**Hand-over note: visit to a farm-machinery dealer group**

They want a crop-spraying quadcopter with a 40 litre tank. Their branches will sell it to spray contractors and repair it themselves with hand tools. They expect to take 3,000 a year. It is a middle-priced product: cost counts, but a craft grounded in the season costs the contractor more.

What they need:

- It carries 40 L (40 kg). With packs and an empty tank it weighs at most 55 kg, because two people lift it.
- Full thrust is at least 1.8 times take-off weight.
- The plate rating is 16.5 kW at 48 V.
- One charge gives at least 6 minutes of hover with a full tank, and a fifth of the charge stays in reserve.
- With rotors turning, it fits a landing pad 2.8 m square.
- For the pick-up bed it shrinks to 2.0 m by 0.85 m. One person does this without tools.
- It sprays at least 10 L/min. Flow and drop size are set separately in flight, and nothing drips after shut-off.
- The spray equipment comes off without tools, so that the flying part can carry a spreader.
- It survives landing on rough ground at twice its full weight.
- It works in chemical mist and dust, and is rinsed down daily.

Given: the contractors' own battery packs. Each is 48.1 V, 20 Ah and 6.7 kg, with a case of 190 x 140 x 300 mm and a 20 mm handle on top. Their contacts face down, in a recess of the front about 240 mm above the foot. They are changed by hand between flights.

On our side: we build light aluminium and plastic equipment. We have no composite lay-up, and our stamping presses take only small parts, so plan around both.

---

## What 40 litres asks of four rotors

I budget 48 kg empty with packs, so take-off mass is 88 kg, or 863 N. Each rotor hovers at 216 N. At the brief's limit of 55 kg empty, it hovers at 233 N and must reach 1.8 x 233 = 419 N. I design for 441 N.

A landing at twice full weight puts 1,727 N on four feet, about 430 N each.

## Pad, pick-up and charge fix the plan

| Choice | Taken | Alternative, and why it loses |
|---|---|---|
| Rotor | 1,194 mm | 900 mm: hover current grows as 1/diameter, from 250 to 332 A, and leaves 5.6 min. 1,400 mm: two fill 2.8 m with no gap |
| Packs | Two | One lasts about 4 min, even with the lighter craft. Three bring the craft to 54.7 kg by the budget, with nothing in hand, and to 53 + 6.7 = 59.7 kg by the piece-by-piece estimate, over the limit |
| Arms | Fold 45° about vertical pins | Fixed: about 1.45 m wide even with blades folded |
| Body | Flying platform on a legged spray module | One frame: the tank can't be exchanged for a spreader |
| Drops | Spinning discs | Pressure nozzles: drop size changes with flow |
| Pumps | Peristaltic | Impeller or diaphragm: seals or valves sit in the chemical |

The front arms fold forward and the rear arms rearward, which keeps the centre of mass between the feet. Folded rotor axes lie about 798 mm ahead of and behind the centre. With the guards the craft is 1.80 m long. Tank and cap set the width, 0.73 m.

The packs stand in a notch at the tank's rear. Their 13.4 kg at 199 mm behind centre is offset by the liquid, 40 kg at 45 mm ahead, and by the nose electronics.

## Rotors: little torque to spare

The propeller needs 13 N m at 1,900 rpm for 220 N, and 27 N m at 2,620 rpm for 440 N. The direct-drive outrunner gives 14 N m rated and 28 peak, so I plan no gearbox. At 53 kg empty hover takes 13 x 228 / 220 = 13.5 N m, so both margins are only 4%: a heating run must confirm the motor before release, or it must grow. Its shaft runs in two 6002 bearings.

Each rotor is canted 4° about its arm. At hover this adds 220 x sin 4° x 0.89 m = 13.6 N m of yaw to the 13 N m of reaction, so yaw control doubles. It also moves the hubs toward the centre line and leaves about 50 mm between the left and right discs.

Blades swing on 8 mm shoulder screws between two 4 mm plates, so they straighten in flight and fold by hand. I estimate 4.7 kN of pull per blade: 4,700 / (2 x 50 mm²) = 47 MPa of shear in the screw. Bending governs: 2,350 N x (12.5 - 4) mm / 50 mm³ = 400 MPa, against about 1,080 MPa yield in class 12.9; fatigue has to be worked out.

## The arm joint carries everything

Full thrust bends the joint by 441 N x 0.61 m = 269 N m. The 40 x 36 mm carbon tube sees 441 x 530 / 2,161 mm³ = 108 MPa where it leaves its socket. We can't lay up carbon, so the tubes are bought cut and drilled.

The socket's 76 mm high flange bears on a frame node. Hinge pin and over-centre latch share the pull: 269 / 2 / 0.038 m = 3.5 kN each. The latch is rated at 4 kN. A spring plunger locks the arm both spread and folded.

Two 2.5 mm decks, 80 mm apart, take the moment on as 269 / 0.08 = 3.4 kN in each plate. Channel beams join them.

## Legs, tank and buckles

Two buckles hold the module. Even if they passed the whole thrust, each would see 882 N against 4 kN. Four cones locate the platform; one is set 15 mm forward, so it fits one way only.

Each leg is one loop of 28 x 2.5 mm tube. The worst lever runs from the heel's rear end to the last bolt, and on rough ground two feet can take the whole landing: 864 N x 241 mm / 1,174 mm³ = 177 MPa, against about 240 MPa yield. At the brief's limit of 55 kg empty it is 932 x 241 / 1,174 = 191 MPa. A 1.5 mm wall would make the legs about 0.8 kg lighter, but bear 864 x 241 / 785 = 265 MPa.

The tank is moulded shut with a 3 mm wall. It hangs from welded bosses, and a sump lets it run almost empty.

## Spray circuit

Each pump tube has an 8 mm bore on a 34 mm radius: 10.7 mL a turn before the rollers take their share, and an estimated 9.2 mL after. At 660 rpm that is 6 L/min each. The motors give 1.2 N m; the squeezing torque has still to be measured.

Each disc turns at up to 16,000 rpm, 54 m/s at the rim. Throwing liquid takes about flow x speed², so 160 W holds full speed only to 3.3 L/min. At 5 L/min the disc slows to about 13,000 rpm. A normally shut valve beside each disc is there to stop drips.

## Power and hoses

Hover draws 250 A and full thrust 700 A for seconds. Both packs feed two copper bus bars under a gasketed cover, with one outlet for each arm. Arm leads are AWG 8 for 250 / 4 = 63 A, or 68 A at 53 kg empty; their heat in the closed tubes is still to be measured. They pass through the middle of the joint; their slack lies inside the frame. A stop button removes the gate drivers' supply.

Hoses run up behind the packs and along the rear arms, where releasable ties hold them. Valved couplings part them at the pumps.

## What 3,000 a year pays for

| Pieces | Material | Process, and what it asks |
|---|---|---|
| Decks | 6061 | Laser, as our presses are too small; flat |
| Beams; nodes | 6063; 6061 | Sawn extrusion, drilled in jigs |
| Sockets, motor mounts, bells, stator carriers, controller housings, stalk brackets | A380 | Die-cast with draft; seats for tubes, bearings and shafts machined |
| Hub plates | 6061 | Stamped, pivots reamed |
| Motor shafts | 42CrMo4 | Turned, bearing seat ground |
| Blades, handles, pack guide, pump cases, clamps | PA6-GF30 | Moulded; thick places cored |
| Canopy, hood, nose | PC-ABS | Moulded |
| Tank | HDPE | Rotomoulded; large radii |
| Legs; rails | 6061 | Bent tube; sawn channel |
| Tray, shelf, pump brackets | 5052 | Laser; tray and brackets bent |
| Discs, rollers | Acetal | Moulded; turned |
| Gaskets | Foam | Die-cut |

The rotor motors' stators, windings and magnets, the pump and disc motors, bearings, latches, plungers, valves, sensors and the flight controller are bought.

## Building and repairing

The module is built from its rails: shelf, grab loop, tray with pumps, tank, then legs. The platform starts with beams, their nuts already pressed in, which are screwed to the bottom deck. Nodes, nose and finished arms follow, then the top deck, which is screwed on so that it lifts off for repair. The platform is set on the cones and buckled; stalks, propellers and packs come last.

A pump tube is changed by undoing its two fittings, removing three cover screws and turning the rotor. Arm tubes are bonded and speed controllers potted, so branches exchange these as units. Beams, rails and shelf are held by M4 screws in press-in nuts, or tapped holes at the beams' tops, since with rivets a bent one would be a works repair.

## Check against the brief

| Target | Verdict |
|---|---|
| 40 L | To be tested: room for 40 L and air by estimate; fill the first moulding |
| 55 kg empty | To be tested: the budget is 48 kg, but a piece-by-piece estimate with wiring is nearer 53 kg, so that is the mass stated, and stronger latches, larger outlets and fuses come on top; weigh the first craft |
| Thrust 1.8 | Missed as yet: the rotors give 4 x 441 / 863 = 2.04, or 4 x 441 / 912 = 1.93 at 53 kg empty, but the arm latches, outlets and pack sockets aren't rated for it |
| 16.5 kW, 48 V | Met: four motors of 4 kW, 0.54 kW for pumps and discs |
| 6 min hover | 7.3 min from 80% of 40 Ah at 263 A, 13 A of it for spray and electronics. At 53 kg empty, 250 x (93 / 88)^1.5 + 13 = 285 A leaves 6.7 min; to be tested |
| 2.8 m pad | Met: 2.47 m |
| 2.0 x 0.85 m, no tools | Met: 1.80 x 0.73 m |
| Packs changed by hand | Met as drawn: they drop in from above and, with their sprung tongue pressed in, lift out by their handles. The brief doesn't mention this tongue: the buyer must confirm it, or the craft needs a catch of its own |
| 10 L/min | 12 L/min by estimate; to be tested |
| Separate flow and drop size | Partly met: the finest drops end at 3.3 L/min per disc. At the 5 L/min that the brief needs, they would take a motor of 160 x 5 / 3.3 = 242 W, with leads, plugs and fuses to match, unless the buyer accepts the drops at 13,000 rpm |
| No drips | To be tested: liquid between valve and disc can still run out |
| Spray equipment off without tools | Partly missed: the module comes off by hand, and the hose ties open by hand, but the stalks stay on the rear arms and need tools. The hoses stay with them, as each is braided together with the fixed lead of its valve. Hand-lever bolts must replace the stalk bolts. On the outer side a lever has only about 35 mm to the guard, so its place and swing have to be worked out. A spreader must bring its own legs and battery tray |
| Landing at twice weight | To be tested: by the beam sum the legs bear 177 MPa, or 912 x 241 / 1,174 = 187 MPa at 53 kg empty, against about 240 MPa yield |
| Mist, dust, rinsing | To be tested with the contractors' chemicals: the rotor motors are open, and solvents can crack PC-ABS |
| Hand-tool repair | Partly met: the frames of platform and module are screwed and come apart with hand tools, but arms and controllers are exchanged whole; the dealers must say if that suits them |
| Middle price | Not costed; quotes are needed before release |

The weak spots:

- At full thrust the arm latch carries 3.54 kN from bending and (27 + 441 x sin 4° x 0.61) / 0.074 m = 0.62 kN from the rotor's yaw torque: 4.16 kN, more than its rating. Each arm needs a stronger latch with screws to match, sized for both loads with the margin of a part that keeps the craft up. The socket's hook and the node's wall have to be worked out with it.
- At full thrust each pack socket, rated at 300 A, sees 350 A for seconds, and each arm outlet, rated at 150 A, sees 175 A. The outlets must be a type rated for 175 A, and as the present ones stand only 24 mm apart, bus bars and cover have to be laid out anew for them; the sockets, bound to the packs' contacts, must pass a heating test at 350 A, as a cap at 300 A would leave 441 x (600 / 700)^(2/3) = 398 N a rotor, short of the 419 N needed at 55 kg. The buyer must also confirm that the packs' cells, protection and fuses pass 350 A.
- The arms have no fuses of their own and rely on those in the packs. Each needs one at the bus bars, under a larger cover, chosen to pass 175 A for seconds flight after flight, since a lost rotor brings the craft down, and to blow before its lead burns.
- The blades need a spin test before any flight.

The model that follows doesn't have the stronger latches, larger outlets, arm fuses and lever bolts yet. All four hold up its release.

design.py (build123d, millimetres) builds the pieces and their assembly, and ends with product, the parts list, where each made piece names the folder of its shop programs. Its other words: bodies: what moves as one, the first standing still; joins: how the copies of a body hold; joints: a tree, each at 0 in the pose drawn; stops: copies that meet at the end of a range; order: each copy with the way it comes from, and how far; show: about six seconds of the product at work; carries: the load of its use; yearly: how many are made in a year; spec: the ratings, loads, sizes and flows of such a product; drives: what moves each axis; tools: tool points with their payload; balances: it walks, flies, swims or balances; harnesses: wires and cables with their ends, holds and runs, cut to length. Part 1 of 5:

FILE: design.py
"""Crop-spraying quadcopter with a 40 litre tank: a flight platform with four folding arms, buckled onto a legged spray module. The nose points to -x."""

import math
from bisect import bisect
from collections import namedtuple
from functools import cache, partial

from build123d import *


DRAFT, SHUT_OFF = 1, 3.5  # degrees: on walls; on edges where a mould's steel shuts on steel
COVE_R = 1.5  # inside corners between moulded walls
PITCH = {3: 0.5, 4: 0.7, 5: 0.8, 6: 1, 8: 1.25, 10: 1.5, 12: 1.75, 16: 2}
CLEAR = {3: 3.4, 4: 4.5, 5: 5.5, 6: 6.6, 10: 10.5, 12: 12.5}
PILOT = {2.9: 2.3, 3.5: 2.8}
CLINCH = {3: (4.2, 6.3, 1.5), 4: (5.4, 7.9, 2)}  # self-clinching nuts: hole, body, height
PRESS, STOCK = 0.03, 0.6  # interference; left on die castings for machining
BOTH, SIDES = (-1, 1), ("left", "right")

# Rotor layout; arms in the order front left, rear left, rear right, front right
ROTOR_XY, ARM_Z, ARM_HEADING, ROTOR_CANT, ARM_REACH = 630, 503, 40, 4, 610
ARM_NAMES = ("front left", "rear left", "rear right", "front right")
QUADRANTS = ((-1, -1), (1, -1), (1, 1), (-1, 1))
HUB_ANGLES = (22, 5, -16, 70)
BLADE_ANGLES = ((1, 0), (16, -16), (-6, 6), (6, -5))

# Arm tube and hinge: x runs outward from the joint face, the pin lies toward +y
TUBE_D, TUBE_BORE, TUBE_SEAT, TUBE_START = 40, 36, 40.1, 6
PIN_Y, PIN_D, KNUCKLE_R, KNUCKLE_H = 38, 10, 10, 50
BUSH_D, BUSH_L, BUSH_FLANGE_D, BUSH_FLANGE_T = 12, 15, 18, 1
FORK_GAP = KNUCKLE_H + 2 * BUSH_FLANGE_T + 0.2
ARM_FOLD, SECTOR_R, SECTOR_T = 45, 30, 4.5  # front arms fold forward and rear arms rearward, so the mass stays under the handles
LOCK_R, LOCK_D, LOCK_THREAD, LOCK_STROKE = 22, 6, 12, 7  # a plunger locks each arm, spread or folded
NODE_L, NODE_HINGE_Y, NODE_LATCH_Y, NODE_WALL, NODE_LATCH_WALL, NODE_BOSS = 75, 27, -36, 3.5, 6, 10
NODE_SCREWS = [(x, y) for x in (-NODE_BOSS / 2, NODE_BOSS / 2 - NODE_L) for y in (NODE_LATCH_Y + NODE_BOSS / 2, NODE_HINGE_Y - NODE_BOSS / 2)]
NODE_WINDOW, WINDOW_R = (32, 44), 8
FLANGE_T, FLANGE_H, LIP_H, LIP_W = 7, 76, 12, 44
COLLARS = ((70, 32), (54, 50), (48, 80))  # diameter, outer end
COLLAR_RIBS, COLLAR_WALL = 8, 3.5
ROOT_PIN_X, PLUG_X, PLUG_D, PLUG_T, PLUG_SLIT, BUNDLE_D = 41, 12, TUBE_BORE + 1, 10, 1.5, 13

# Arm tip: x runs outward from the rotor's axis, z up from the tube's axis
MOUNT_START, MOUNT_END, MOUNT_R, TROUGH_R, TUBE_END = -220, 44, 25, 21, -145
MOUNT_LOW, MOUNT_HIGH, MOUNT_STEP, END_PLATE_T = 28, 50, -40, 4
MOUNT_DRAINS, MOUNT_DRAIN_D = (-130, 34), 5
TUBE_SCREWS = (-207, -183, -159)
NUT_BAR_L, NUT_BAR_W, NUT_BAR_T = 64, 14, 7
FOOT_X, FOOT_Z, FOOT_W, FOOT_BOTTOM = 25, 38, 9, 31
FOOT_HALF, FOOT_PLAY, FOOT_SEAT, SEAT_W, CHEEK_L = 20.75, 0.05, 52.5, 12, 14  # the motor stands on the milled rim, between milled cheeks
ESC_START, ESC_END, ESC_W, ESC_SKIRT, ESC_ROOF, ESC_TOP, ESC_WALL = -222, -70, 62, 10, 52.5, 58, 2.5
ESC_SCREWS, ESC_SCREW_Z, ESC_FINS, ESC_FIN_PITCH = (-183, -113), 19, 9, 6.8
ESC_BOARD, ESC_BOARD_X, ESC_BOARD_Z, POTTING_Z = (144, 47, 2), -146, 46, 39
ESC_BOARD_HOLES = [(x, y * 19.5) for x in (-27.6, 19, 68) for y in BOTH]
ESC_CELLS, THERMAL_PAD, PAD_SEAT = ((-17, -3), (31, 53.6)), (12, 40, 1), 0.8  # upper and lower transistors along the board; the pad over each three, free and squeezed
LENS_X, LENS_SIZE = -210, (20, 56, 11)
GUARD_TOP, GUARD_BOTTOM, GUARD_W, GUARD_WALL, GUARD_RIM, GUARD_FLOOR = 51.5, -68, 78, 2.5, 13, 72
GUARD_FRONT = ((100, 60), (86, -15), (88, -75))
GUARD_SCREWS = ((0, 32), (-12, -40), (12, -40))

# Motor
MOTOR_D, RING_BORE, RING_Z = 146, 142, (56, 98)
STATOR_D, STATOR_BORE, STATOR_Z, TEETH, POLES, AIR_GAP = 136, 100, (65, 92), 36, 42, 0.5
CARRIER_Z, TOWER_D, SPOKES, SPOKE_T, CARRIER_WALL = (52, 97), 41, 10, 2.5, 3
BEARING_BORE, BEARING_D, BEARING_W, INNER_RING_D, BEARING_Z = 15, 32, 9, 20.4, (57, 84)  # 6002
SHAFT_D, BEARING_SEAT, RING_SEAT = BEARING_BORE + 0.01, BEARING_D - 0.01, RING_BORE + 0.09  # m5, M7, shrink fit
CIRCLIP_Z, CIRCLIP_GROOVE = BEARING_Z[1] + BEARING_W, (33.7, 1.3)  # DIN 472 32 x 1.2
BELL_TOP, BELL_FLAT_D, BELL_WALL, BELL_SPIGOT, BELL_HUB_D, VENTS = 109, 122, 3, 4, 26, 36
BELL_ROOT, BELL_COVE = 5, 3  # the web thickens toward the hub and blends into it, for the propeller's rocking in forward flight
SHAFT_HEAD_D, SHAFT_EDGE, RETAINER_T = 20, 0.6, 3
PHASE_X, PHASE_Z, PHASE_PITCH = -60, 44, 9

# Propeller: 220 N at 1,900 rpm and 13 N m; 440 N at 2,620 rpm and 27 N m
HUB_Z, PLATE_T, PLATE_END_R, PLATE_W, PIVOT_X, PIVOT_D, PIVOT_L = 121, 4, 20, 52, 55, 8, 30
TANG_R, TANG_T, WASHER_T, SLEEVE_D = 20, 19, 1, 10
BLADE_BUSH = (14, 16)  # diameter, length
HUB_GAP = TANG_T + 2 * WASHER_T
HUB_TOP, BLADE_Z = HUB_Z + 2 * PLATE_T + HUB_GAP, HUB_Z + PLATE_T + HUB_GAP / 2
HUB_SCREWS = [(x * (PIVOT_X - TANG_R - SLEEVE_D / 2), y * 14) for x in BOTH for y in BOTH]  # their sleeves stop each blade at 90 degrees
PROPELLER_D, BLADE_DROOP = 1194, 10
# The root blends into the aerofoil; with 4.7 kN of pull and the thrust's bending, no section bears more than 25 MPa in hover and 37 MPa at full thrust
BLADE_ROWS = ((12, 38, 18.4, 0, 1), (30, 44, 18, 0, 1), (55, 60, 14.5, 11, 0.7), (85, 90, 9, 19, 0.4), (120, 112, 5.7, 21, 0.2), (170, 112, 5.6, 19.5, 0), (250, 98, 5.4, 16.5, 0),
              (340, 80, 4.5, 13.5, 0), (430, 62, 3.5, 11.5, 0), (500, 48, 3, 10.5, 0), (PROPELLER_D / 2 - PIVOT_X, 26, 2, 9.5, 0))  # from the pivot: span, chord, thickness, pitch, fullness
BLADE_GROOVES, BLADE_RIB, BLADE_SKIN, BLADE_EYE_R = 5, 3.5, 3.8, 9.8  # the deep root is cored from below, between ribs that run along the span
BLADE_CORE = ((-TANG_R, -18.5, 18.5), (12, -18.5, 18.5), (30, -23, 21), (55, -34, 25), (85, -46, 31), (116, -38, 34))  # span, trailing and leading edge of what is cored

# Centre frame
FRAME_H, DECK_T = 80, 2.5
FLOOR_Z, CEILING_Z = ARM_Z - FRAME_H / 2, ARM_Z + FRAME_H / 2
BELLY_Z, DECK_Z = FLOOR_Z - DECK_T, CEILING_Z + DECK_T
BEAM_W, BEAM_WEB, BEAM_FLANGE, BEAM_TOP, BEAM_LINE = 18, 2, 3, 6, 10
SHORT_BEAM, LONG_BEAM = (156, (-60, 60)), (296, (-108, -36, 36, 108))  # length, screw stations
FRONT_X, BAY_FRONT, BAY_REAR, BAY_Y, SIDE_Y, BAY_BEAM_X = -124, 100, 297, 150, 195, 219
TONGUE_X, TONGUE_Y, HATCH = -174, 46, (-56, 66, 40, 82)
ANTENNA_X, ANTENNA_D, ANTENNA_H = -22, 20, 72
HANDLE_Y, HANDLE_L, HANDLE_TOP_L, HANDLE_H, HANDLE_W, HANDLE_T, HANDLE_FOOT = 118, 200, 84, 80, 26, 18, 10
HANDLE_WALL, HANDLE_SCREW, HANDLE_LINE, NUT_SLOT = 3, BAY_FRONT - BEAM_LINE, 10, (8.7, 3)  # a slot in each foot holds its M5 nut
BUTTON_AT, GROMMET_D = (30, 170), 20
LEAD_CLIP, LEAD_CLIP_H, LEAD_D = (250, 173), 12, 7.5
CLIP_H, FRONT_CLIP, REAR_CLIP, HOSE_CLIP = 34, (-22, 32), (0, 96), (BAY_REAR + BEAM_LINE, 135)

# Covers
COVER_WALL, RIM_Z, COVER_LEAN, HOOD_GAP = 2.5, 515, 9, 0.6
CANOPY_ROWS = ((-355, 54, 531), (-335, 62, 541), (-300, 75, 559), (-250, 88, 580), (-200, 96, 595), (-120, 102, 611), (-40, 104, 621), (20, 103, 615), (70, 99, 599), (105, 94, 580))  # x, half width, top
CANOPY_ENDS, CANOPY_GATE_X = (-335, 99), 97.5
HOOD_SIDE = ((-352, 552), (-316, 520, 5), (-258, 520, 6), (-250, 566, 8), (-205, 584, 12), (-153, 566, 10), (-100, 594, 20), (-52, 620), (-44, 650), (-352, 650))
HOOD_BOSSES = ((-280, 0, 553), (-200, 0, 580), (-78, 0, 602))
NOSE_EARS, CANOPY_EARS = ((-250, 94.5, RIM_Z), (-195, 106, RIM_Z)), ((-100, 106, DECK_Z), (62, 102, DECK_Z))
CROWN_BOSS, CROWN_BOSS_D = (-36, 0, 622.2), 16  # behind the hood's tip
GASKET_T, GASKET_SEAT = 2, 1.4  # closed-cell EPDM foam, free and squeezed
BRIM, EAR_T, EAR_FOOT_D = 1.5, 3, 6.6
STEP_H, STEP_GAP, STEP_SEAL_W, STEP_SEAL_Y = DECK_Z - RIM_Z, 3, 12, 98  # the rim steps up onto the deck
CANOPY_STEP = [(FRONT_X - STEP_GAP - (STEP_H + GASKET_SEAT) * math.tan(math.radians(SHUT_OFF)), RIM_Z), (150, RIM_Z), (150, DECK_Z + GASKET_SEAT), (FRONT_X - STEP_GAP, DECK_Z + GASKET_SEAT)]
NOSE_Z, NOSE_PLAN, NOSE_LEAN = 455, ((FRONT_X, 112), (-225, 112), (CANOPY_ENDS[0], 64)), 8
NOSE_BACK, NOSE_SCREWS = 4, [(side * y, z) for side in BOTH for y, z in ((75, 478), (97, 507))]
NOSE_DRAINS, DRAIN_D = [(-140, 0), (-324, -8)], 3
RADAR_SIDE, RADAR_W, RADAR_SCREW_Y, RADAR_Z = ((0, 455), (-38, 460), (-76, 500), (-46, 532), (0, 534)), 112, 32, 490
TERRAIN_AT, CAMERA_AT, SENSOR_SCREW_X, SENSOR_HOLE, COAMING_H = (-306, 24), (-306, -28), 15, 16, 8
SENSOR_REACH = 62  # the terrain sensor's lens stands so far ahead of its socket, and sees the tank 26 degrees off its axis
PAYLOAD_SOCKET_AT = (-165, 488)

# Electrics
POWER_BOARD, POWER_BOARD_X, POWER_BOARD_Z = (90, 76, 1.6), -232, 466
HUB_BOARD, HUB_BOARD_X = (90, 44, 1.6), 12
SPRAY_BOARD = (90, 88, 1.6)
BOARD_MARGIN, STANDOFF_L, STANDOFF_D = 4, 8, 4.2
CONTROLLER, CONTROLLER_X, DAMPER_H = (100, 80, 27), -118, 8
DAMPERS = [(x * 44, y * 34) for x in BOTH for y in BOTH]
BUS_BAR, BUS_X, BUS_Z, BAR_RISE, TERMINAL_RISE, TAIL_RISE, TAIL_D = (20, 176, 3), 88, 502, 16, 14, 11, 4  # the plus bar lies above BUS_Z, the minus bar below
BUS_PORTS, PORT_NOSE, PORT_SHOULDER, PORT_MOUTH, SPIGOT_D, SPIGOT_NOSE = (32, 56), (28, 15), 8, 15, 10, 7  # sockets of the front and the rear arms
BUS_COVER, BUS_EAR_Y = (62, 222), 119
FUSE_AT, FUSE_HOLDER = (26, 9), (32, 14, 16)
POWER_PORTS = {"link": -19.5, "feed": -1.8, "payload": 18.4}  # along the rear edge
HUB_PORTS = {"link": -22, "button": -22, "front arm": -4, "rear arm": 14, "battery": 30}  # along the sides
SEAL_PITCH = 24
SPRAY_PORTS = {port: (k * SEAL_PITCH, side) for side, ports in zip(BOTH, (("left atomiser", "left pump", "level"), ("payload", "right pump", "right atomiser"))) for k, port in enumerate(ports, -1)}
ESC_PORTS = {"arm": (13.5, 0), "bus": (19, 0), "phases": (42.3, 0), "lamp": (69, 7)}
WIRE_HOLES, WIRE_PITCH = {"bus": 4.2, "phases": 5.2}, 14  # for AWG 8 and AWG 6
PINS = {"feed": "GND VBAT", "payload": "+48V GND CANH CANL", "link": "+12V GND CANH CANL VSENSE ISENSE", "arm": "ENABLE GND ROTOR_CANH ROTOR_CANL PWM",
        "controller": "+12V GND CANH CANL VSENSE ISENSE ARMED GND ROTOR_CANH ROTOR_CANL M1_PWM M2_PWM M3_PWM M4_PWM",
        "battery": "GND CANH CANL", "button": "STOP ENABLE", "level": "+3V3 GND LEVEL", "bus": "VBAT GND", "phases": "U V W", "lamp": "+12V GND",
        **{f"{side} pump": "{0}_PUMP GND {0}_PUMP_PWM {0}_PUMP_TACH".format(side[0].upper()) for side in SIDES},
        **{f"{side} atomiser": "{0}_DISC GND {0}_DISC_PWM {0}_DISC_TACH {0}_PUMP {0}_VALVE".format(side[0].upper()) for side in SIDES}}
SOCKET_WINDOW, SOCKET_SCREW_Y, GROMMET_Z = (44, 42), 27, 493

# Batteries and tray
PACK, PACK_X, PACK_Y, PACK_Z, PACK_HANDLE = (190, 140, 300), 104, 75, 286, 20
PACK_PLAY, PACK_LEAD_IN, PACK_TONGUE_W = 0.5, 8, 36
GUIDE_H, GUIDE_SKIRT, GUIDE_FLARE, GUIDE_FLANGE_X = 15, 18, 2, BAY_BEAM_X - 72
TRAY_T, TRAY_Y, PAD_T = 2, 148, 5
TRAY_Z = PACK_Z - PAD_T - TRAY_T
TRAY_BLOCK, TRAY_BOLT_Y, TRAY_SCREW_X, TRAY_SCREW_Z, TRAY_TAB_Z = 30, 126, 86, (411, 441), (403, 449)
TRAY_CHEEK = ((BAY_REAR, 308, 4), (235, 312, 20), (135, TRAY_TAB_Z[1], 10))
TRAY_WINDOWS, TRAY_WINDOW, TRAY_WINDOW_R = [(230, y * PACK_Y) for y in BOTH], (56, 100), 10
PAD_SIZE, PAD_XS = (24, 280, 4), (120, 278)

# Module frame and legs
RAIL_Z, RAIL_H, RAIL_W, RAIL_T, RAIL_Y, RAIL_X = 426, 60, 25, 3, 215, (-236, 164)
CROSS_X, CROSS_H, CROSS_LINE, CROSS_SCREW_Y, CABLE_HOLE_Y = (-175, 70), RAIL_H - 2 * RAIL_T, 14, 201, 170
CROSS_Z = RAIL_Z - CROSS_H / 2
CROSS_LINES = (CROSS_X[0] + CROSS_LINE, CROSS_X[1] - CROSS_LINE)
CONE_X, CONE_Y, CONE_D, CONE_FOOT_D, CONE_H, CONE_KEY = 122, 202, 22, 28, 15, 15  # one cone stands further forward, so the platform fits one way only
SHELF_T, SHELF_Y, SHELF_SCREW_Y, SHELF_X = 1.5, 80, 66, sum(CROSS_X) / 2
SPRAY_COVER, SPRAY_EAR_X, SEAL, SEAL_HOLES, SEAL_HOLE_Z = (108, 144, 34), 61, (70, 20, 8), (-SEAL_PITCH, 0, SEAL_PITCH), 12
SEAL_BITE = 1.6  # the cover's bite into the cable seals of 40 Shore A
LEG_D, LEG_WALL, LEG_BEND, SLEEVE_T, SADDLE_T, SADDLE_L = 28, 2.5, 62, 3, 3, 70
LEG_TOP_Y, FOOT_Y, SKID_Z, ARCH_Z = RAIL_Y + SADDLE_T + LEG_D / 2, 275, LEG_D / 2 + SLEEVE_T, 88
LEG_PATH = ((-124, RAIL_Z), (-248, RAIL_Z), (-445, SKID_Z), (-245, SKID_Z), (-165, ARCH_Z), (135, ARCH_Z), (215, SKID_Z), (408, SKID_Z), (180, RAIL_Z), (66, RAIL_Z))
SADDLE_XS, SADDLE_PITCH = (-165, 107), 50
LEG_PLUG_D, LEG_PLUG_L = LEG_D - 2 * LEG_WALL - 0.2, 76
SLEEVE_X, SLEEVE_L, HEEL_X, HEEL_H = -310, 64, (-40, 70), 28
STRUT_X, STRUT_WALL, CLAMP_L, CLAMP_REACH, CLAMP_WALL, CLAMP_GAP, CLAMP_SCREW = -15, 1.5, 72, 54, 3.5, 0.4, 25
LOOP_D, LOOP_THREAD, LOOP_Y, LOOP_BEND, LOOP_PATH = 12, 24, 55, 18, ((-160, RAIL_Z), (-200, RAIL_Z), (-262, 366))
LATCH_REACH, LATCH_OPEN, LATCH_SCREW, BAIL_D, BAIL_W, BAIL_Z = 48, 60, (-12, 14), 4, 62, 6
LEVER_PIVOT, BAIL_PIVOT = (10, 10), (-4, 9)  # shut, the bail's line of pull passes 1.8 mm under the lever's pivot
LATCH_DRAW, HOOK_H, HOOK_Z = 4, 3, BAIL_Z + BAIL_D / 2 + 0.4  # the bail lies behind a hook, and is let out over it
KEEPER_L, KEEPER_T, KEEPER_SCREW_X = 44, 8, 13
KEEPER_PLAY = 1  # under the beam's upper flange, for the scatter of both extrusions
KEEPER_TOP = RAIL_Z - LATCH_SCREW[0] + LATCH_REACH - BAIL_D / 2
KEEPER_SCREW_Z = CEILING_Z - BEAM_TOP - KEEPER_PLAY - 8

# Tank
TANK_WALL, TANK_R, TANK_BLEND, TANK_TOP, TANK_FLOOR, TANK_Y = 3, 20, 8, 392, 150, 355
TANK_SIDE = ((-190, TANK_TOP), (-302, 284), (-205, 188), (-70, TANK_FLOOR), (178, TANK_FLOOR), (178, 325), (100, TANK_TOP))
TANK_END = ((225, TANK_TOP), (TANK_Y, 325), (TANK_Y, 234), (150, TANK_FLOOR))
TANK_FACETS = (((-300, 160, 200), (-195, TANK_Y, 200), (-195, TANK_Y, 300)), ((-190, TANK_Y, 322), (-212, 280, 198), (-112, TANK_Y, 234)), ((130, TANK_Y, 300), (130, TANK_Y, 200), (178, 315, 200)))
NOTCH_X, NOTCH_Y, SUMP, SUMP_Z = 94, 162, (110, 240), 110
CAP_AT, CAP_LEAN, CAP_D, CAP_H, CAP_SKIRT, CAP_WALL, CAP_GRIPS = (0, -320, 433), 20, 120, 20, 14, 3, 12
NECK_D, NECK_L = 100, 125
BREATHER_BORE = 5  # lets in as much air as both pumps draw
NECK_PITCH, NECK_RING_H, NECK_SEAT, NECK_BORE, CAP_RELIEF = 3, 18, 78, 72, 6
BOSS_YS, BOSS_PILOT, OUTLET_Y, OUTLET_Z, DRAIN_X = (100, 150), 14, 60, 132, 27
SUMP_THREAD, SUMP_PILOT, SUMP_BOSS_H = 16, 20, 12
LEVEL_AT, LEVEL_D, LEVEL_PILOT, LEVEL_BOSS_H = (0, -105), 16, 25, 4

# Pumps: z runs rearward from the motor through the head, the ports point down along x. Both turn one way, and draw at +y
PUMP_X, PUMP_Y, PUMP_Z, TRACK_R, PUMP_WALL, PUMP_H, PUMP_FRONT = 182, 60, 224, 40, 3, 33, 46
HOSE_D, HOSE_BORE, HOSE_Z = 12, 8, 18
HOSE_R = TRACK_R - HOSE_D / 2
ROLLER_D, ROLLER_L, ROLLER_R, ROLLER_PIN, CARRIER_D, CARRIER_T, PIN_SEAT = 22, 19, 25.8, 5, 63, 4, 3  # the rollers squeeze the shut tube by a fifth
ROLLER_BEARING_D, ROLLER_BEARING_W, ROLLER_RING_D, ROLLER_BORE, ROLLER_GAP = 16, 5, 8.5, 13, 0.8  # two sealed 625 in each roller
PUMP_SCREWS = ((-TRACK_R - 6, 0), (36, TRACK_R + 6), (36, -TRACK_R - 6))
GEAR_MOTOR, GEAR_SCREWS, PUMP_SHAFT, PUMP_FLAT, PUMP_PILOT = (42, 78), [(x * 12, y * 12) for x in BOTH for y in BOTH], 8, 3, 16.2
BRACKET_T, BRACKET_W, BRACKET_FOOT, BRACKET_SCREW = 2, 56, 30, (17, 19)

# Spray stalks: z runs up the stalk from where it meets the arm's axis
STALK_X, STALK_LEAN, STALK_D, STALK_WALL, STALK_Z, STALK_PIN_Z = -36, 15, 38, 1, (-44, -258), -74
STALK_PAD_Z, STALK_SCREWS, STALK_FLANGE_T, STALK_SOCKET_END = -28, (-62, 20), 7, -100
HOUSING_D, HOUSING_Z, HOUSING_FLOOR, VALVE_Z, LEAD_Z, DISC_PLUG = 47, (-232, -324), (-298, -301), -312, -288, (-15, 21, -194)
HOUSING_PIN_Z, VALVE_SEAT = HOUSING_Z[0] - 12, (16.6, 21.8)
STALK_SEAT, SLIT_W = STALK_D + 0.05, 3  # both sockets are slit, so their cross bolts clamp the stalk
DISC_D, DISC_T, DISC_Z, DISC_RIBS, DISC_MOTOR, DISC_SHAFT, DISC_SCREW_X = 64, 2.5, -329, 24, (35, 50), 5, 12.5


# ---------------------------------------------------------------- sketches and features

CUT, KEEP = Mode.SUBTRACT, Mode.INTERSECT
UP, DOWN = (0, 0, 1), (0, 0, -1)
Drilled = namedtuple("Drilled", "at along d depth tap thread ream", defaults=(0, 0, 0))


def tapped(start, along, size, thread):
    return Drilled(start, along, round(size - PITCH[size], 1), thread + 2 * PITCH[size], size, thread)


def at(x, y, z, up=UP, across=None):
    return Location(Plane(origin=(x, y, z), x_dir=across, z_dir=up))


def point(place, *xyz):
    return [round(v, 4) for v in (place * Pos(*xyz)).position]


def way(place, *xyz):
    return [round(v, 6) for v in (place * Pos(*xyz)).position - place.position]


def level(z):
    return Plane.XY.offset(z)


def upright(face):
    return face if face.normal_at().Z > 0 else -face


def outline(corners, plane=Plane.XY):
    """A polygon; a corner with a third number is rounded to that radius."""
    if sum(a[0] * b[1] - a[1] * b[0] for a, b in zip(corners, [*corners[1:], corners[0]])) < 0:
        corners = corners[::-1]
    with BuildSketch() as sketch:
        Polygon(*[c[:2] for c in corners], align=None)
        for x, y, radius in (c for c in corners if len(c) == 3):
            fillet(sketch.vertices().sort_by_distance((x, y, 0))[0], radius)
    return plane * upright(sketch.face())


def mirrored(half):
    """The corners of an outline that is symmetric about its first axis."""
    return [*half, *((c[0], -c[1], *c[2:]) for c in reversed(half) if c[1])]


def oblong(u0, u1, v0, v1, radius=0, plane=Plane.XY):
    return outline([(*c, radius) if radius else c for c in ((u0, v0), (u1, v0), (u1, v1), (u0, v1))], plane)


def centred(length, width, radius=0, plane=Plane.XY):
    return oblong(-length / 2, length / 2, -width / 2, width / 2, radius, plane)


def drafted(face, height, draft=DRAFT, mode=Mode.ADD):
    return extrude(face if height > 0 else -face, abs(height), taper=draft, mode=mode)


def block(x0, x1, y0, y1, z0, z1, mode=Mode.ADD):
    with Locations(((x0 + x1) / 2, (y0 + y1) / 2, (z0 + z1) / 2)):
        return Box(abs(x1 - x0), abs(y1 - y0), abs(z1 - z0), mode=mode)


def rod(start, along, d, length, draft=0, mode=Mode.ADD):
    """A round boss or hole that narrows by its draft."""
    base = (Align.CENTER, Align.CENTER, Align.MIN)
    with Locations(at(*start, along)):
        if draft:
            return Cone(d / 2, d / 2 - lean(length, draft), length, align=base, mode=mode)
        return Cylinder(d / 2, length, align=base, mode=mode)


def lean(height, angle=DRAFT):
    return height * math.tan(math.radians(angle))


def turned(profile, mode=Mode.ADD):
    """A profile of (radius, z), revolved about Z."""
    return revolve(outline(profile, Plane.XZ), Axis.Z, mode=mode)


def drill(holes):
    bits = []
    for h in holes:
        r = (h.ream or h.d) / 2
        mouth = [(h.tap / 2, -1), (h.tap / 2, h.thread), (r, h.thread)] if h.tap else [(r, -1)]
        bits.append(at(*h.at, h.along) * turned([(0, -1), *mouth, (r, h.depth), (0, h.depth + 0.6 * r)], Mode.PRIVATE))
    add(bits, mode=CUT)


def pilot(start, along, screw, depth):
    """A cored hole for a thread-forming screw."""
    rod(start, along, PILOT[screw] + 0.1, depth, 0.55, CUT)


def pierce(spots, d, z0, z1):
    with Locations(*spots):
        rod((0, 0, z0), UP, d, z1 - z0, mode=CUT)


def between(rows, x):
    """The row at x, on curves that pass through the given rows and never overshoot them."""
    rates = [[(v - u) / (b[0] - a[0]) for u, v in zip(a, b)] for a, b in zip(rows, rows[1:])]
    slopes = [rates[0], *([2 * p * q / (p + q) if p * q > 0 else 0 for p, q in zip(a, b)] for a, b in zip(rates, rates[1:])), rates[-1]]
    k = min(max(bisect([r[0] for r in rows], x) - 1, 0), len(rows) - 2)
    h = rows[k + 1][0] - rows[k][0]
    t = (x - rows[k][0]) / h
    return [(1 + 2 * t) * (1 - t) ** 2 * a + t * (1 - t) ** 2 * h * p + t * t * (3 - 2 * t) * b + t * t * (t - 1) * h * q for a, b, p, q in zip(rows[k], rows[k + 1], slopes[k], slopes[k + 1])]


def even(rows, count):
    return [between(rows, rows[0][0] + (rows[-1][0] - rows[0][0]) * k / (count - 1)) for k in range(count)]


def bent(corners, radius, d, wall=0):
    """Rod or tube along a line of corners."""
    with BuildPart() as tube:
        with BuildLine() as path:
            FilletPolyline(*corners, radius=radius)
        with BuildSketch(Plane(corners[0], z_dir=Vector(corners[1]) - Vector(corners[0]))):
            Circle(d / 2)
            if wall:
                Circle(d / 2 - wall, mode=CUT)
        sweep(path=path.wire())
    return tube.part


def ring(outside, bore, height, edge=0, lead_in=False):
    """edge: the chamfer of its outer edges, and of the bore's top if it has a lead-in."""
    with BuildPart() as piece:
        with BuildSketch():
            Circle(outside / 2)
            Circle(bore / 2, mode=CUT)
        extrude(amount=height)
        if edge:
            inner, outer = piece.edges().filter_by(GeomType.CIRCLE).group_by(SortBy.RADIUS)
            chamfer([*outer, *inner.sort_by(Axis.Z)[1:1 + lead_in]], edge)
    return piece.part


def polar(radius, count, start=0):
    return [(radius * math.cos(a), radius * math.sin(a)) for a in (math.radians(start + 360 * k / count) for k in range(count))]


def arc(radius, start, end, steps=10):
    return [(radius * math.cos(a), radius * math.sin(a)) for a in (math.radians(start + (end - start) * k / steps) for k in range(steps + 1))]


# ---------------------------------------------------------------- frames of reference

FLIP = Rot(180, 0, 0)
HEADINGS = [Pos(x * ROTOR_XY, y * ROTOR_XY, ARM_Z) * Rot(0, 0, y * (ARM_HEADING if x > 0 else 180 - ARM_HEADING)) for x, y in QUADRANTS]
TIPS = [heading * Rot(x * y * ROTOR_CANT, 0, 0) for heading, (x, y) in zip(HEADINGS, QUADRANTS)]
ROOTS = [heading * Pos(-ARM_REACH, 0, 0) * Rot(180 * (x * y > 0), 0, 0) for heading, (x, y) in zip(HEADINGS, QUADRANTS)]
HUBS = [tip * Rot(0, 0, angle) for tip, angle in zip(TIPS, HUB_ANGLES)]
PIVOTS = [hub * Rot(0, 0, turn) * Pos(PIVOT_X, 0, BLADE_Z) for hub in HUBS for turn in (0, 180)]
BLADES = [pivot * Rot(0, 0, angle) for pivot, angle in zip(PIVOTS, sum(BLADE_ANGLES, ()))]
ON_STALK = Pos(STALK_X, 0, 0) * Rot(0, -STALK_LEAN, 0)
STALKS = [TIPS[1] * ON_STALK, TIPS[2] * ON_STALK * Rot(0, 0, 180)]
PUMPS = [at(PUMP_X, y * PUMP_Y, PUMP_Z, (1, 0, 0), DOWN) for y in BOTH]
LATCH_X = FLANGE_T + BAIL_D / 2 - LATCH_REACH
LATCHES = [root * at(LATCH_X, NODE_LATCH_Y, 0, (0, -1, 0), (1, 0, 0)) for root in ROOTS] + [at(0, y * RAIL_Y, RAIL_Z - LATCH_SCREW[0], (0, y, 0), UP) for y in BOTH]
FILLER = Pos(*CAP_AT) * Rot(CAP_LEAN, 0, 0) * Pos(0, 0, -CAP_WALL - GASKET_SEAT)  # the neck's mouth
NODE_SPOTS = [point(root, x, y, 0)[:2] for root in ROOTS for x, y in NODE_SCREWS]
ANTENNAS = [point(root, ANTENNA_X, 0, 0)[:2] for root in ROOTS]
CONES = [(x * CONE_X - CONE_KEY * (k == 0), y * CONE_Y) for k, (x, y) in enumerate(QUADRANTS)]
CLIPS = [at(spot[0], y * spot[1], FLOOR_Z, UP, across) for (x, y) in QUADRANTS for spot, across in [(FRONT_CLIP, (1, 0, 0)) if x < 0 else (REAR_CLIP, (0, -y, 0))]]
CLIPS += [at(HOSE_CLIP[0], y * HOSE_CLIP[1], BELLY_Z, DOWN, (0, y, 0)) for y in BOTH]
LEAD_CLIPS = [at(LEAD_CLIP[0], y * LEAD_CLIP[1], BELLY_Z, DOWN, (1, y * 0.4, 0)) for y in BOTH]
BEAMS = {"Front beam": (LONG_BEAM, [Pos(FRONT_X, 0, FLOOR_Z) * Rot(0, 0, -90)]),
         "Socket beam": (LONG_BEAM, [Pos(BAY_FRONT, 0, FLOOR_Z) * Rot(0, 0, 90)]),
         "Rear beam": (LONG_BEAM, [Pos(BAY_REAR, 0, FLOOR_Z) * Rot(0, 0, -90)]),
         "Side beam": (SHORT_BEAM, [Pos(0, y * SIDE_Y, FLOOR_Z) * Rot(0, 0, 90 - 90 * y) for y in BOTH]),
         "Bay beam": (SHORT_BEAM, [Pos(BAY_BEAM_X, y * BAY_Y, FLOOR_Z) * Rot(0, 0, 90 - 90 * y) for y in BOTH])}
BEAM_SPOTS = [point(place, x, BEAM_LINE, 0)[:2] for (_, stations), places in BEAMS.values() for place in places for x in stations]
PAYLOAD_SOCKET = Pos(PAYLOAD_SOCKET_AT[0], NOSE_PLAN[0][1] - lean(RIM_Z - PAYLOAD_SOCKET_AT[1], NOSE_LEAN), PAYLOAD_SOCKET_AT[1]) * Rot(-90 - NOSE_LEAN, 0, 0)


def leg_y(z):
    return FOOT_Y + (LEG_TOP_Y - FOOT_Y) * (z - SKID_Z) / (RAIL_Z - SKID_Z)


TEES = [Pos(STRUT_X, y * leg_y(ARCH_Z), ARCH_Z) * Rot(0, 0, -90 * y) for y in BOTH]
LEG_BOLTS = [x + side * SADDLE_PITCH / 2 for x in SADDLE_XS for side in BOTH]


# ---------------------------------------------------------------- covers


@cache
def canopy_body(grow, drop=0):
    """The canopy's outer body, or one that lies so much outside it; an arch of fourth power with leaning sides."""
    sections = []
    for x, half, top in even(CANOPY_ROWS, 24):
        slope = between(CANOPY_ROWS, x + 0.5)[2] - between(CANOPY_ROWS, x - 0.5)[2]
        high, half = top + grow * math.hypot(1, slope) - RIM_Z, half + grow
        side = [((half - lean(high * rise, COVER_LEAN)) * (1 - max(rise, 0) ** 4) ** 0.25, RIM_Z + high * rise) for rise in (-0.25, 0, 0.25, 0.5, 0.72, 0.88, 0.965, 0.996)]
        spots = [Vector(x, y, z) for y, z in [*side, (0, RIM_Z + high), *((-y, z) for y, z in reversed(side))]]
        sections.append(Wire([Edge.make_spline(spots, parameters=list(range(len(spots)))), Edge.make_line(spots[-1], spots[0])]))
    return Solid.make_loft(sections).split(level(RIM_Z - drop))


def canopy_ends(inset):
    front, rear = CANOPY_ENDS[0] + inset, CANOPY_ENDS[1] - inset
    return outline([(front, RIM_Z - 5), (rear, RIM_Z - 5), (rear - 6, RIM_Z + 120), (front + 6, RIM_Z + 120)], Plane.XZ)


def canopy_shape(inset):
    """The canopy with its drafted ends, inset from the outside."""
    with BuildPart() as shape:
        add(canopy_body(-inset, inset / 2))
        extrude(canopy_ends(inset), 150, both=True, mode=KEEP)
    return shape.part


def brim_outline(back):
    (_, y0), (x1, y1), (x2, y2) = NOSE_PLAN
    return mirrored([(back, y0 + BRIM, 2), (x1, y1 + BRIM, 80), (x2 + 0.3, y2 + BRIM, 14)])


def make_canopy():
    """Its brim roofs the nose tub. A foot under each screw sets the squeeze of the gaskets."""
    with BuildPart() as wells:
        for x, y, z in HOOD_BOSSES:
            rod((x, y, z - COVER_WALL), UP, 14, 30, -3)
        add(canopy_body(-COVER_WALL / 2), mode=KEEP)
    rim, (nose, half, _) = level(RIM_Z + GASKET_SEAT), CANOPY_ROWS[1]
    blank = oblong(nose - 10, FRONT_X, -BAY_Y, BAY_Y)
    with BuildSketch(rim) as beyond_brim:
        add(blank)
        add(outline(brim_outline(FRONT_X)), mode=CUT)
        add(oblong(nose - 10, FRONT_X, -half - 1, half + 1), mode=CUT)
    with BuildPart() as canopy:
        add(canopy_body(0))
        split(bisect_by=rim)
        for flange in (rim * blank, *(oblong(x - 8, x + 8, -y - 5.5, y + 5.5, 6, level(z + GASKET_SEAT)) for x, y, z in CANOPY_EARS)):
            extrude(flange, EAR_T)
            fillet(canopy.edges(Select.NEW).sort_by(Axis.Z)[-2:], COVE_R)
        extrude(canopy_ends(0), BAY_Y, both=True, mode=KEEP)
        extrude(beyond_brim.sketch, EAR_T + COVE_R, mode=CUT)
        with BuildPart(mode=CUT) as room:
            add(canopy_shape(COVER_WALL))
            fillet(room.edges().filter_by(lambda edge: edge.center().Z > RIM_Z), COVE_R)
        extrude(outline(CANOPY_STEP, Plane.XZ), 150, both=True, mode=CUT)
        extrude(oblong(CANOPY_GATE_X - 2, CANOPY_GATE_X, -6, 6, 0, level(DECK_Z + GASKET_SEAT)), EAR_T)  # the gate's pad
        add(wells.part)
        fillet(canopy.edges(Select.NEW), COVE_R)
        for x, y, z in HOOD_BOSSES:
            rod((x, y, z), UP, 9, 30, -3, CUT)
            pierce([(x, y)], 3.9, z - 5, z + 1)
        rod(CROWN_BOSS, DOWN, CROWN_BOSS_D, COVER_WALL, -10)
        for x, y, z in NOSE_EARS + CANOPY_EARS:
            for side in BOTH:
                rod((x, side * y, z), UP, EAR_FOOT_D, GASKET_SEAT)
            pierce([(x, -y), (x, y)], 3.9, z, z + GASKET_SEAT + EAR_T)
    return canopy.part


def canopy_side(x):
    """The canopy's half width where it meets the deck."""
    _, half, top = between(CANOPY_ROWS, x)
    rise = DECK_Z + GASKET_SEAT - RIM_Z
    return round((half - lean(rise, COVER_LEAN)) * (1 - (rise / (top - RIM_Z)) ** 4) ** 0.25, 1)


def deck_gasket_edge(grow, rear):
    return mirrored([(x, canopy_side(x) + grow) for x in (FRONT_X, -60, 0, 60)] + [(rear, canopy_side(rear) + grow, 2)])


NOSE_GASKET = (brim_outline(FRONT_X), mirrored([(x + dx, y - dy, radius) for (x, y), (dx, dy, radius) in zip(NOSE_PLAN, ((-8, 2.6, 3), (0, 2.6, 76), (4.5, 1, 10)))]))
DECK_GASKET = deck_gasket_edge(2, CANOPY_ENDS[1] + 0.5) + deck_gasket_edge(-COVER_WALL - 2, CANOPY_ENDS[1] - 5)[::-1]


def make_nose_gasket():
    with BuildPart() as gasket:
        for corners, mode in zip(NOSE_GASKET, (Mode.ADD, CUT)):
            extrude(outline(corners), GASKET_T, mode=mode)
    return gasket.part


def make_deck_gasket():
    with BuildPart() as gasket:
        extrude(outline(DECK_GASKET), GASKET_T)
    return gasket.part


STEP_SEAL_FREE = 1.4  # times the gap that it fills
STEP_SEAL = [(0, 0, 1), (STEP_SEAL_FREE * (STEP_GAP + lean(STEP_H, SHUT_OFF)), 0, 1), (STEP_SEAL_FREE * STEP_GAP, STEP_H, 1), (0, STEP_H, 1)]


def make_step_seal():
    """A wedge that joins the two gaskets, up the front beam; the canopy's leaning edge squeezes it evenly."""
    with BuildPart() as seal:
        extrude(outline(STEP_SEAL), STEP_SEAL_W)
    return seal.part


def make_hood():
    with BuildPart() as bosses:
        for spot in HOOD_BOSSES:
            rod(spot, UP, 7.5, 30, -DRAFT)
        add(canopy_body(HOOD_GAP + COVER_WALL / 2), mode=KEEP)
    with BuildPart() as hood:
        add(canopy_body(HOOD_GAP + COVER_WALL))
        extrude(outline(HOOD_SIDE, Plane.XZ), 150, both=True, mode=KEEP)
        add(canopy_body(HOOD_GAP), mode=CUT)
        add(bosses.part)
        for spot in HOOD_BOSSES:
            pilot(spot, UP, 3.5, 13)
    return hood.part


def nose_plan(z, inset):
    side, end = inset + lean(RIM_Z - z, NOSE_LEAN), inset + lean(RIM_Z - z) * bool(inset)
    (x0, y0), (x1, y1), (x2, y2) = NOSE_PLAN
    return outline(mirrored([(x0 - end - inset * (NOSE_BACK / COVER_WALL - 1), y0 - side, 8 - inset), (x1, y1 - side, 80 - inset), (x2 + end, y2 - side, 14 - inset)]), level(z))


def board_holes(size):
    return [(x * (size[0] / 2 - BOARD_MARGIN), y * (size[1] / 2 - BOARD_MARGIN)) for x in BOTH for y in BOTH]


PAYLOAD_HOLE, PAYLOAD_HOLE_D = Vector(point(PAYLOAD_SOCKET, 0, 0, -COVER_WALL / 2)) - Vector(0, 3, 0), 12.5
SENSOR_SCREWS = [(x + side * SENSOR_SCREW_X, y) for x, y in (TERRAIN_AT, CAMERA_AT) for side in BOTH]
BRIM_SCREWS = [(x, side * y) for x, y, _ in NOSE_EARS for side in BOTH]


def make_nose_tub():
    with BuildPart() as tub:
        loft([nose_plan(NOSE_Z, 0), nose_plan(RIM_Z, 0)], ruled=True)
        fillet(tub.edges().group_by(Axis.Z)[0], 6)
        with BuildPart(mode=CUT) as room:
            loft([nose_plan(NOSE_Z + COVER_WALL, COVER_WALL), nose_plan(RIM_Z + 1, COVER_WALL)], ruled=True)
            fillet(room.edges().group_by(Axis.Z)[0], 6 - COVER_WALL)
            for spot in BRIM_SCREWS:
                rod((*spot, RIM_Z), DOWN, 7.6, RIM_Z - NOSE_Z, -0.5, CUT)
        for spot in BRIM_SCREWS:
            pilot((*spot, RIM_Z), DOWN, 3.5, 25)
        for x, y in board_holes(POWER_BOARD):
            rod((POWER_BOARD_X + x, y, POWER_BOARD_Z), DOWN, 6.5, POWER_BOARD_Z - NOSE_Z - 1, -DRAFT)
            pilot((POWER_BOARD_X + x, y, POWER_BOARD_Z), DOWN, 2.9, 9)
        for y, z in NOSE_SCREWS:
            rod((FRONT_X, y, z), (-1, 0, 0), CLEAR[5], NOSE_BACK + 2, mode=CUT)
        rod((FRONT_X, 0, GROMMET_Z), (-1, 0, 0), GROMMET_D + 8, NOSE_BACK + 2, DRAFT, CUT)
        for y, d in ((-RADAR_SCREW_Y, CLEAR[4]), (0, 22), (RADAR_SCREW_Y, CLEAR[4])):
            rod((CANOPY_ENDS[0], y, RADAR_Z), (1, 0, 0), d, 5, mode=CUT)
        for spot in (TERRAIN_AT, CAMERA_AT):
            rod((*spot, NOSE_Z), UP, SENSOR_HOLE + 4, COVER_WALL + COAMING_H, DRAFT)
            rod((*spot, NOSE_Z), UP, SENSOR_HOLE, COVER_WALL + COAMING_H, -DRAFT, CUT)
        pierce(SENSOR_SCREWS, CLEAR[3], NOSE_Z, NOSE_Z + 3)
        pierce(NOSE_DRAINS, DRAIN_D, NOSE_Z, NOSE_Z + 3)
        rod(PAYLOAD_HOLE, (0, 1, 0), PAYLOAD_HOLE_D, 6, mode=CUT)
    return tub.part


def handle_side(inset, foot=0):
    end, top, knee = HANDLE_L / 2 - inset - foot, HANDLE_H - inset, 44 - inset / 2 + foot / 2
    low = -1 if inset else 0
    half = [(end, low), (end - 3, knee, 22 - inset), (HANDLE_TOP_L / 2 - inset / 4, top, 40 - inset)]
    return outline([*half, *((-c[0], *c[1:]) for c in reversed(half))])


def handle_arch(inset=0):
    with BuildSketch() as arch:
        add(handle_side(0))
        add(handle_side(HANDLE_T, HANDLE_FOOT), mode=CUT)
        if inset:
            offset(amount=-inset)
    return Plane.XZ * upright(arch.face())


HANDLE_SEAT = Rot(DRAFT, 0, 0)  # stands its drafted feet flat on the deck
HANDLE_HOLES = [Drilled(point(HANDLE_SEAT.inverse(), x * HANDLE_SCREW, -HANDLE_LINE, 0), way(HANDLE_SEAT.inverse(), *UP), CLEAR[5], 5) for x in BOTH]


def make_handle(machined=True):
    """An arched channel with ribs, open toward the canopy."""
    with BuildPart() as handle:
        drafted(handle_arch(), HANDLE_W)
        fillet(handle.edges().group_by(Axis.Y)[0], 5)
        with BuildPart(mode=CUT) as room:
            drafted(handle_arch(HANDLE_WALL), HANDLE_W - HANDLE_WALL)
            fillet(room.edges().group_by(Axis.Y)[0], 5 - HANDLE_WALL)
            for k in range(-2, 3):
                drafted(oblong(28 * k - 0.7, 28 * k + 0.7, 30, HANDLE_H, 0, Plane.XZ), HANDLE_W, -DRAFT, CUT)
            for side in BOTH:
                for cheek in ((-NUT_SLOT[0] / 2 - 1.6, -NUT_SLOT[0] / 2), (NUT_SLOT[0] / 2, NUT_SLOT[0])):
                    drafted(oblong(*(side * (HANDLE_SCREW + x) for x in cheek), 0, HANDLE_WALL + NUT_SLOT[1], 0, Plane.XZ), HANDLE_W, -DRAFT, CUT)
        if machined:
            drill(HANDLE_HOLES)
    return handle.part


# ---------------------------------------------------------------- tank


@cache
def tank_core():
    """The faceted body, less the radius of its edges."""
    sides = [((*a,), (*b,)) for a, b in zip(TANK_SIDE, TANK_SIDE[1:] + TANK_SIDE[:1])]
    facets = [((a[0], 0, a[1]), (b[0], 0, b[1]), (b[0], 1, b[1])) for a, b in sides]
    facets += [((0, y * a[0], a[1]), (0, y * b[0], b[1]), (1, y * b[0], b[1])) for a, b in zip(TANK_END, TANK_END[1:]) for y in BOTH]
    facets += [[(p[0], y * p[1], p[2]) for p in facet] for facet in TANK_FACETS for y in BOTH]
    middle = Vector(0, 0, (TANK_TOP + TANK_FLOOR) / 2)
    with BuildPart() as core:
        Box(1000, 1000, 1000)
        for a, b, c in (map(Vector, facet) for facet in facets):
            inward = (b - a).cross(c - a).normalized()
            inward *= math.copysign(1, inward.dot(middle - a))
            split(bisect_by=Plane(a + inward * TANK_R, z_dir=inward))
    return core.part


def tank_body(inset):
    """The closed moulding, or the room inside it."""
    with BuildPart() as body:
        add(tank_core())
        offset(amount=TANK_R - inset, kind=Kind.ARC)
        extrude(oblong(NOTCH_X - inset, 400, -NOTCH_Y - inset, NOTCH_Y + inset, 10 + inset), 500, mode=CUT)
        fillet(body.edges(Select.NEW), TANK_BLEND - inset)
        with BuildPart() as sump:
            extrude(centred(SUMP[0] - 2 * inset, SUMP[1] - 2 * inset, 14 - inset, level(SUMP_Z + inset)), 80)
            fillet(sump.edges().group_by(Axis.Z)[0], TANK_BLEND - inset)
        fillet(body.edges(Select.NEW), 3 + inset)
        neck, shoulder = NECK_D / 2 - inset, -NECK_RING_H - inset
        add(FILLER * Rot(0, 0, -90) * turned([(0, shoulder), (neck, shoulder, 6 - inset), (neck, -NECK_L), (0, -NECK_L)], Mode.PRIVATE))
        fillet(body.edges(Select.NEW), 3 + inset)
    return body.part


TANK_BOSSES = [(x, side * y) for x in CROSS_LINES for side in BOTH for y in BOSS_YS]
SUMP_PORTS = [*(at(SUMP[0] / 2, y * OUTLET_Y, OUTLET_Z, (1, 0, 0), UP) for y in BOTH), at(DRAIN_X, 0, SUMP_Z, DOWN)]  # two outlets and the drain
TANK_HOLES = [*(Drilled((*spot, TANK_TOP), DOWN, d, 5) for spots, d in ((TANK_BOSSES, BOSS_PILOT), ([LEVEL_AT], LEVEL_PILOT)) for spot in spots),
              *(Drilled(point(place, 0, 0, 0), way(place, *DOWN), SUMP_PILOT, 5) for place in SUMP_PORTS)]


def make_tank():
    with BuildPart() as tank:
        add(tank_body(0))
        add(tank_body(TANK_WALL), mode=CUT)
        with Locations(FILLER):
            rod((0, 0, 1 - NECK_RING_H), DOWN, NECK_SEAT, 2 * TANK_WALL, mode=CUT)
        drill(TANK_HOLES)
    return tank.part


CAP_MINOR, CAP_LEAD_IN = NECK_D - NECK_PITCH, 0.3


def make_filler_cap(machined=True):
    """z = 0 is its top. The inner skirt has the neck's thread; the outer one is fluted for the hand."""
    rim, neck, minor = CAP_D / 2, NECK_D / 2, CAP_MINOR / 2
    bore = [(neck + CAP_LEAD_IN, -CAP_H), (neck, CAP_LEAD_IN - CAP_H), (neck, -CAP_WALL)] if machined else [(minor - 0.2, -CAP_H), (minor - 0.5, -CAP_WALL)]
    with BuildPart() as cap:
        turned([(4, 0), (rim - 2.5, 0, 3), (rim - 2, -CAP_SKIRT), (rim - 4, -CAP_SKIRT), (rim - 4.5, -CAP_WALL), (neck + 2.8, -CAP_WALL), (neck + 2.4, -CAP_H), *bore, (4, -CAP_WALL)])
        with PolarLocations(rim - 1.8, CAP_GRIPS):
            add(grip())
    return cap.part


GASKET = (NECK_D - 0.4, NECK_BORE + 8)


def make_cap_gasket():
    return ring(*GASKET, GASKET_T)


def grip():
    with BuildPart() as lug:
        drafted(centred(3.6, 12, 1.5, level(-CAP_SKIRT)), CAP_SKIRT - CAP_WALL, 2)
    return lug.part

# ---------------------------------------------------------------- propeller


def blade_lines(row):
    """Upper face, mean line and lower face of one section, each from the leading edge back."""
    x, chord, thick, pitch, full = row
    plane = Pos(x, 0, -BLADE_DROOP * (x / BLADE_ROWS[-1][0]) ** 3) * Rot(pitch, 0, 0)
    lines = []
    for side in (1, 0, -1):
        line = []
        for s in (0, 0.02, 0.08, 0.18, 0.32, 0.48, 0.64, 0.78, 0.89, 0.96, 1):
            half = 5 * (thick - 0.3) * (0.2969 * math.sqrt(s) - 0.126 * s - 0.3516 * s ** 2 + 0.2843 * s ** 3 - 0.1036 * s ** 4) + 0.5 * s  # NACA four-digit, with a blunt edge
            half += full * (0.5 * s + (thick / 2 - 0.5 * s) * math.sqrt(1 - (2 * s - 1) ** 4) - half)
            camber = chord * 0.008 * pitch * s * (1 - s)
            line.append((plane * Pos(0, chord * (0.3 - s) + 0.2 * BLADE_ROWS[0][1], camber + side * half)).position)
        lines.append(line)
    return lines


BLADE_SECTIONS = 36
BLADE_HOLES = [Drilled((0, 0, TANG_T / 2), DOWN, BLADE_BUSH[0] - 0.5, TANG_T + 3, ream=BLADE_BUSH[0])]


@cache
def blade_body():
    sections = []
    for row in even(BLADE_ROWS, BLADE_SECTIONS):
        upper, _, lower = blade_lines(row)
        spots = upper[::-1] + lower[1:]
        sections.append(Face(Wire([Edge.make_spline(spots, parameters=list(range(len(spots)))), Edge.make_line(spots[-1], spots[0])])))
    with BuildPart() as body:
        for z in BOTH:
            drafted(centred(2 * TANG_R, 2 * TANG_R, 13), z * TANG_T / 2)
        loft(sections)
    return body.part


def blade_grooves():
    def line(k, shift):
        return [(x, low + k * (high - low - BLADE_RIB) / BLADE_GROOVES + shift) for x, low, high in BLADE_CORE]

    inner, neck = TANG_R - BLADE_RIB, BLADE_ROWS[0][0]
    with BuildPart() as grooves:
        with BuildSketch(level(-22)):
            for k in range(BLADE_GROOVES):
                add(outline(line(k, BLADE_RIB) + line(k + 1, 0)[::-1]))
            add(outline(mirrored([(-inner, inner, 13 - BLADE_RIB), (neck, inner), (neck, 60), (200, 60)])), mode=KEEP)
            Circle(BLADE_EYE_R, mode=CUT)
        extrude(amount=40, taper=0.6)
        add(Pos(0, 0, -BLADE_SKIN) * blade_body(), mode=KEEP)
    return grooves.part


def make_blade_ccw(machined=True):
    """The gate lies at the root's end, so the eye's weld line runs along the pull, on the side that the bush doesn't press."""
    with BuildPart() as piece:
        add(blade_body())
        add(blade_grooves(), mode=CUT)
        for z in BOTH:
            rod((0, 0, z * TANG_T / 2), (0, 0, -z), BLADE_BUSH[0] - 0.5, TANG_T / 2, DRAFT, CUT)
        if machined:
            drill(BLADE_HOLES)
    return piece.part


def make_blade_cw():
    with BuildPart() as piece:
        mirror(make_blade_ccw(), Plane.XZ)
    return piece.part


HUB_PLATE = mirrored([(-PIVOT_X - PLATE_END_R, PLATE_END_R - 2, 16), (-30, PLATE_W / 2, 30), (30, PLATE_W / 2, 30), (PIVOT_X + PLATE_END_R, PLATE_END_R - 2, 16)])
HUB_HOLES = [(HUB_SCREWS, CLEAR[5]), ([(0, 0)], SHAFT_HEAD_D + 0.2), ([(x * PIVOT_X, 0) for x in BOTH], PIVOT_D - 0.8)]
PIVOT_HOLES = [Drilled((x * PIVOT_X, 0, PLATE_T), DOWN, PIVOT_D - 0.2, PLATE_T + 3, ream=PIVOT_D) for x in BOTH]


def make_hub_plate():
    """The blade bolt's shoulder passes right through both plates, and its nut is drawn tight against it; a disc spring sets the friction."""
    with BuildPart() as plate:
        extrude(outline(HUB_PLATE), PLATE_T)
        for spots, d in HUB_HOLES:
            pierce(spots, d, 0, PLATE_T)
        drill(PIVOT_HOLES)
    return plate.part


SLEEVE = (SLEEVE_D, CLEAR[5], HUB_GAP, 0.3)


def make_hub_sleeve():
    return ring(*SLEEVE)


# ---------------------------------------------------------------- arm tip


def shield(x, inset=0):
    """The guard's outline across the arm."""
    half = GUARD_W / 2 - inset
    side = [(half - 5, GUARD_BOTTOM + inset, 31 - inset), (half, 0), (half - 1.5, GUARD_TOP - inset, max(10 - inset, 4))]
    return outline([*side, *((-c[0], *c[1:]) for c in reversed(side))], Plane.YZ.offset(x))


def guard_body(inset):
    with BuildPart() as body:
        drafted(shield(MOUNT_END, inset), 60)
        with BuildSketch(Plane.XZ):
            with BuildLine():
                front = ThreePointArc(*[(x - inset, z) for x, z in GUARD_FRONT])
                Polyline(front @ 1, (130, GUARD_FRONT[2][1]), (130, GUARD_FRONT[0][1]), front @ 0)
            make_face()
        extrude(amount=GUARD_W, both=True, mode=CUT)
        fillet(body.edges(Select.NEW), 5 - inset)
    return body.part


def make_guard():
    with BuildPart() as guard:
        add(guard_body(0))
        with BuildPart(mode=CUT):
            add(guard_body(GUARD_WALL))
            drafted(shield(105, GUARD_RIM - GUARD_WALL - 1), GUARD_FLOOR - GUARD_WALL - 105, mode=CUT)
        drafted(shield(105, GUARD_RIM - 1), GUARD_FLOOR - 105, mode=CUT)
        for y, z in GUARD_SCREWS:
            rod((MOUNT_END, y, z), (1, 0, 0), 7.5, GUARD_FLOOR - MOUNT_END - 1, -0.5)
            pilot((MOUNT_END, y, z), (1, 0, 0), 3.5, GUARD_FLOOR - MOUNT_END - 2)
        rod((GUARD_FLOOR, 0, 0), (-1, 0, 0), 12, 4, mode=CUT)
    return guard.part


def mount_section(radius, top, x, sink=0):
    """The U of the mount; its outside leans in, and the trough's side (radius < MOUNT_R) leans out."""
    y = radius + lean(top) * (1 if radius < MOUNT_R else -1)
    with BuildSketch() as section:
        with BuildLine():
            Polyline((radius, -sink), (y, top), (-y, top), (-radius, -sink))
            ThreePointArc((-radius, -sink), (0, -radius - sink), (radius, -sink))
        make_face()
    return Plane.YZ.offset(x) * upright(section.face())


MOUNT_HOLES = [*(Drilled((x, 0, -MOUNT_R), UP, d, 7) for row, d in ((TUBE_SCREWS, CLEAR[5]), (MOUNT_DRAINS, MOUNT_DRAIN_D)) for x in row),
               *(Drilled((x * FOOT_X, y * MOUNT_R, FOOT_Z), (0, -y, 0), CLEAR[5], 5) for x in BOTH for y in BOTH),
               *(tapped((x, y * MOUNT_R, ESC_SCREW_Z), (0, -y, 0), 3, 5.5) for x in ESC_SCREWS for y in BOTH),
               *(tapped((x, 0, STALK_PAD_Z), UP, 5, 9) for x in STALK_SCREWS)]


def tube_seat(start, along, depth, machined, d=TUBE_SEAT):
    """A tube's socket: cored with draft, then bored."""
    if machined:
        rod(start, along, d, depth, mode=CUT)
        rod(start, along, d + 1.2, 0.6, 45, CUT)
    else:
        rod(start, along, d - 0.5, depth, 0.55, CUT)


PLATE_BACK = MOUNT_END - END_PLATE_T
BULKHEAD = Plane((TUBE_END + 3.5, 0, 0), z_dir=(-1, 0, -lean(1, 1.5)))
PLATE_FACES = [Plane((PLATE_BACK, 0, 0), z_dir=(1, 0, -z * lean(1))) for z in BOTH]  # under and over the parting
PLATE_HOLES = [(0, 0, 12), *((y, z, 4) for y, z in GUARD_SCREWS)]
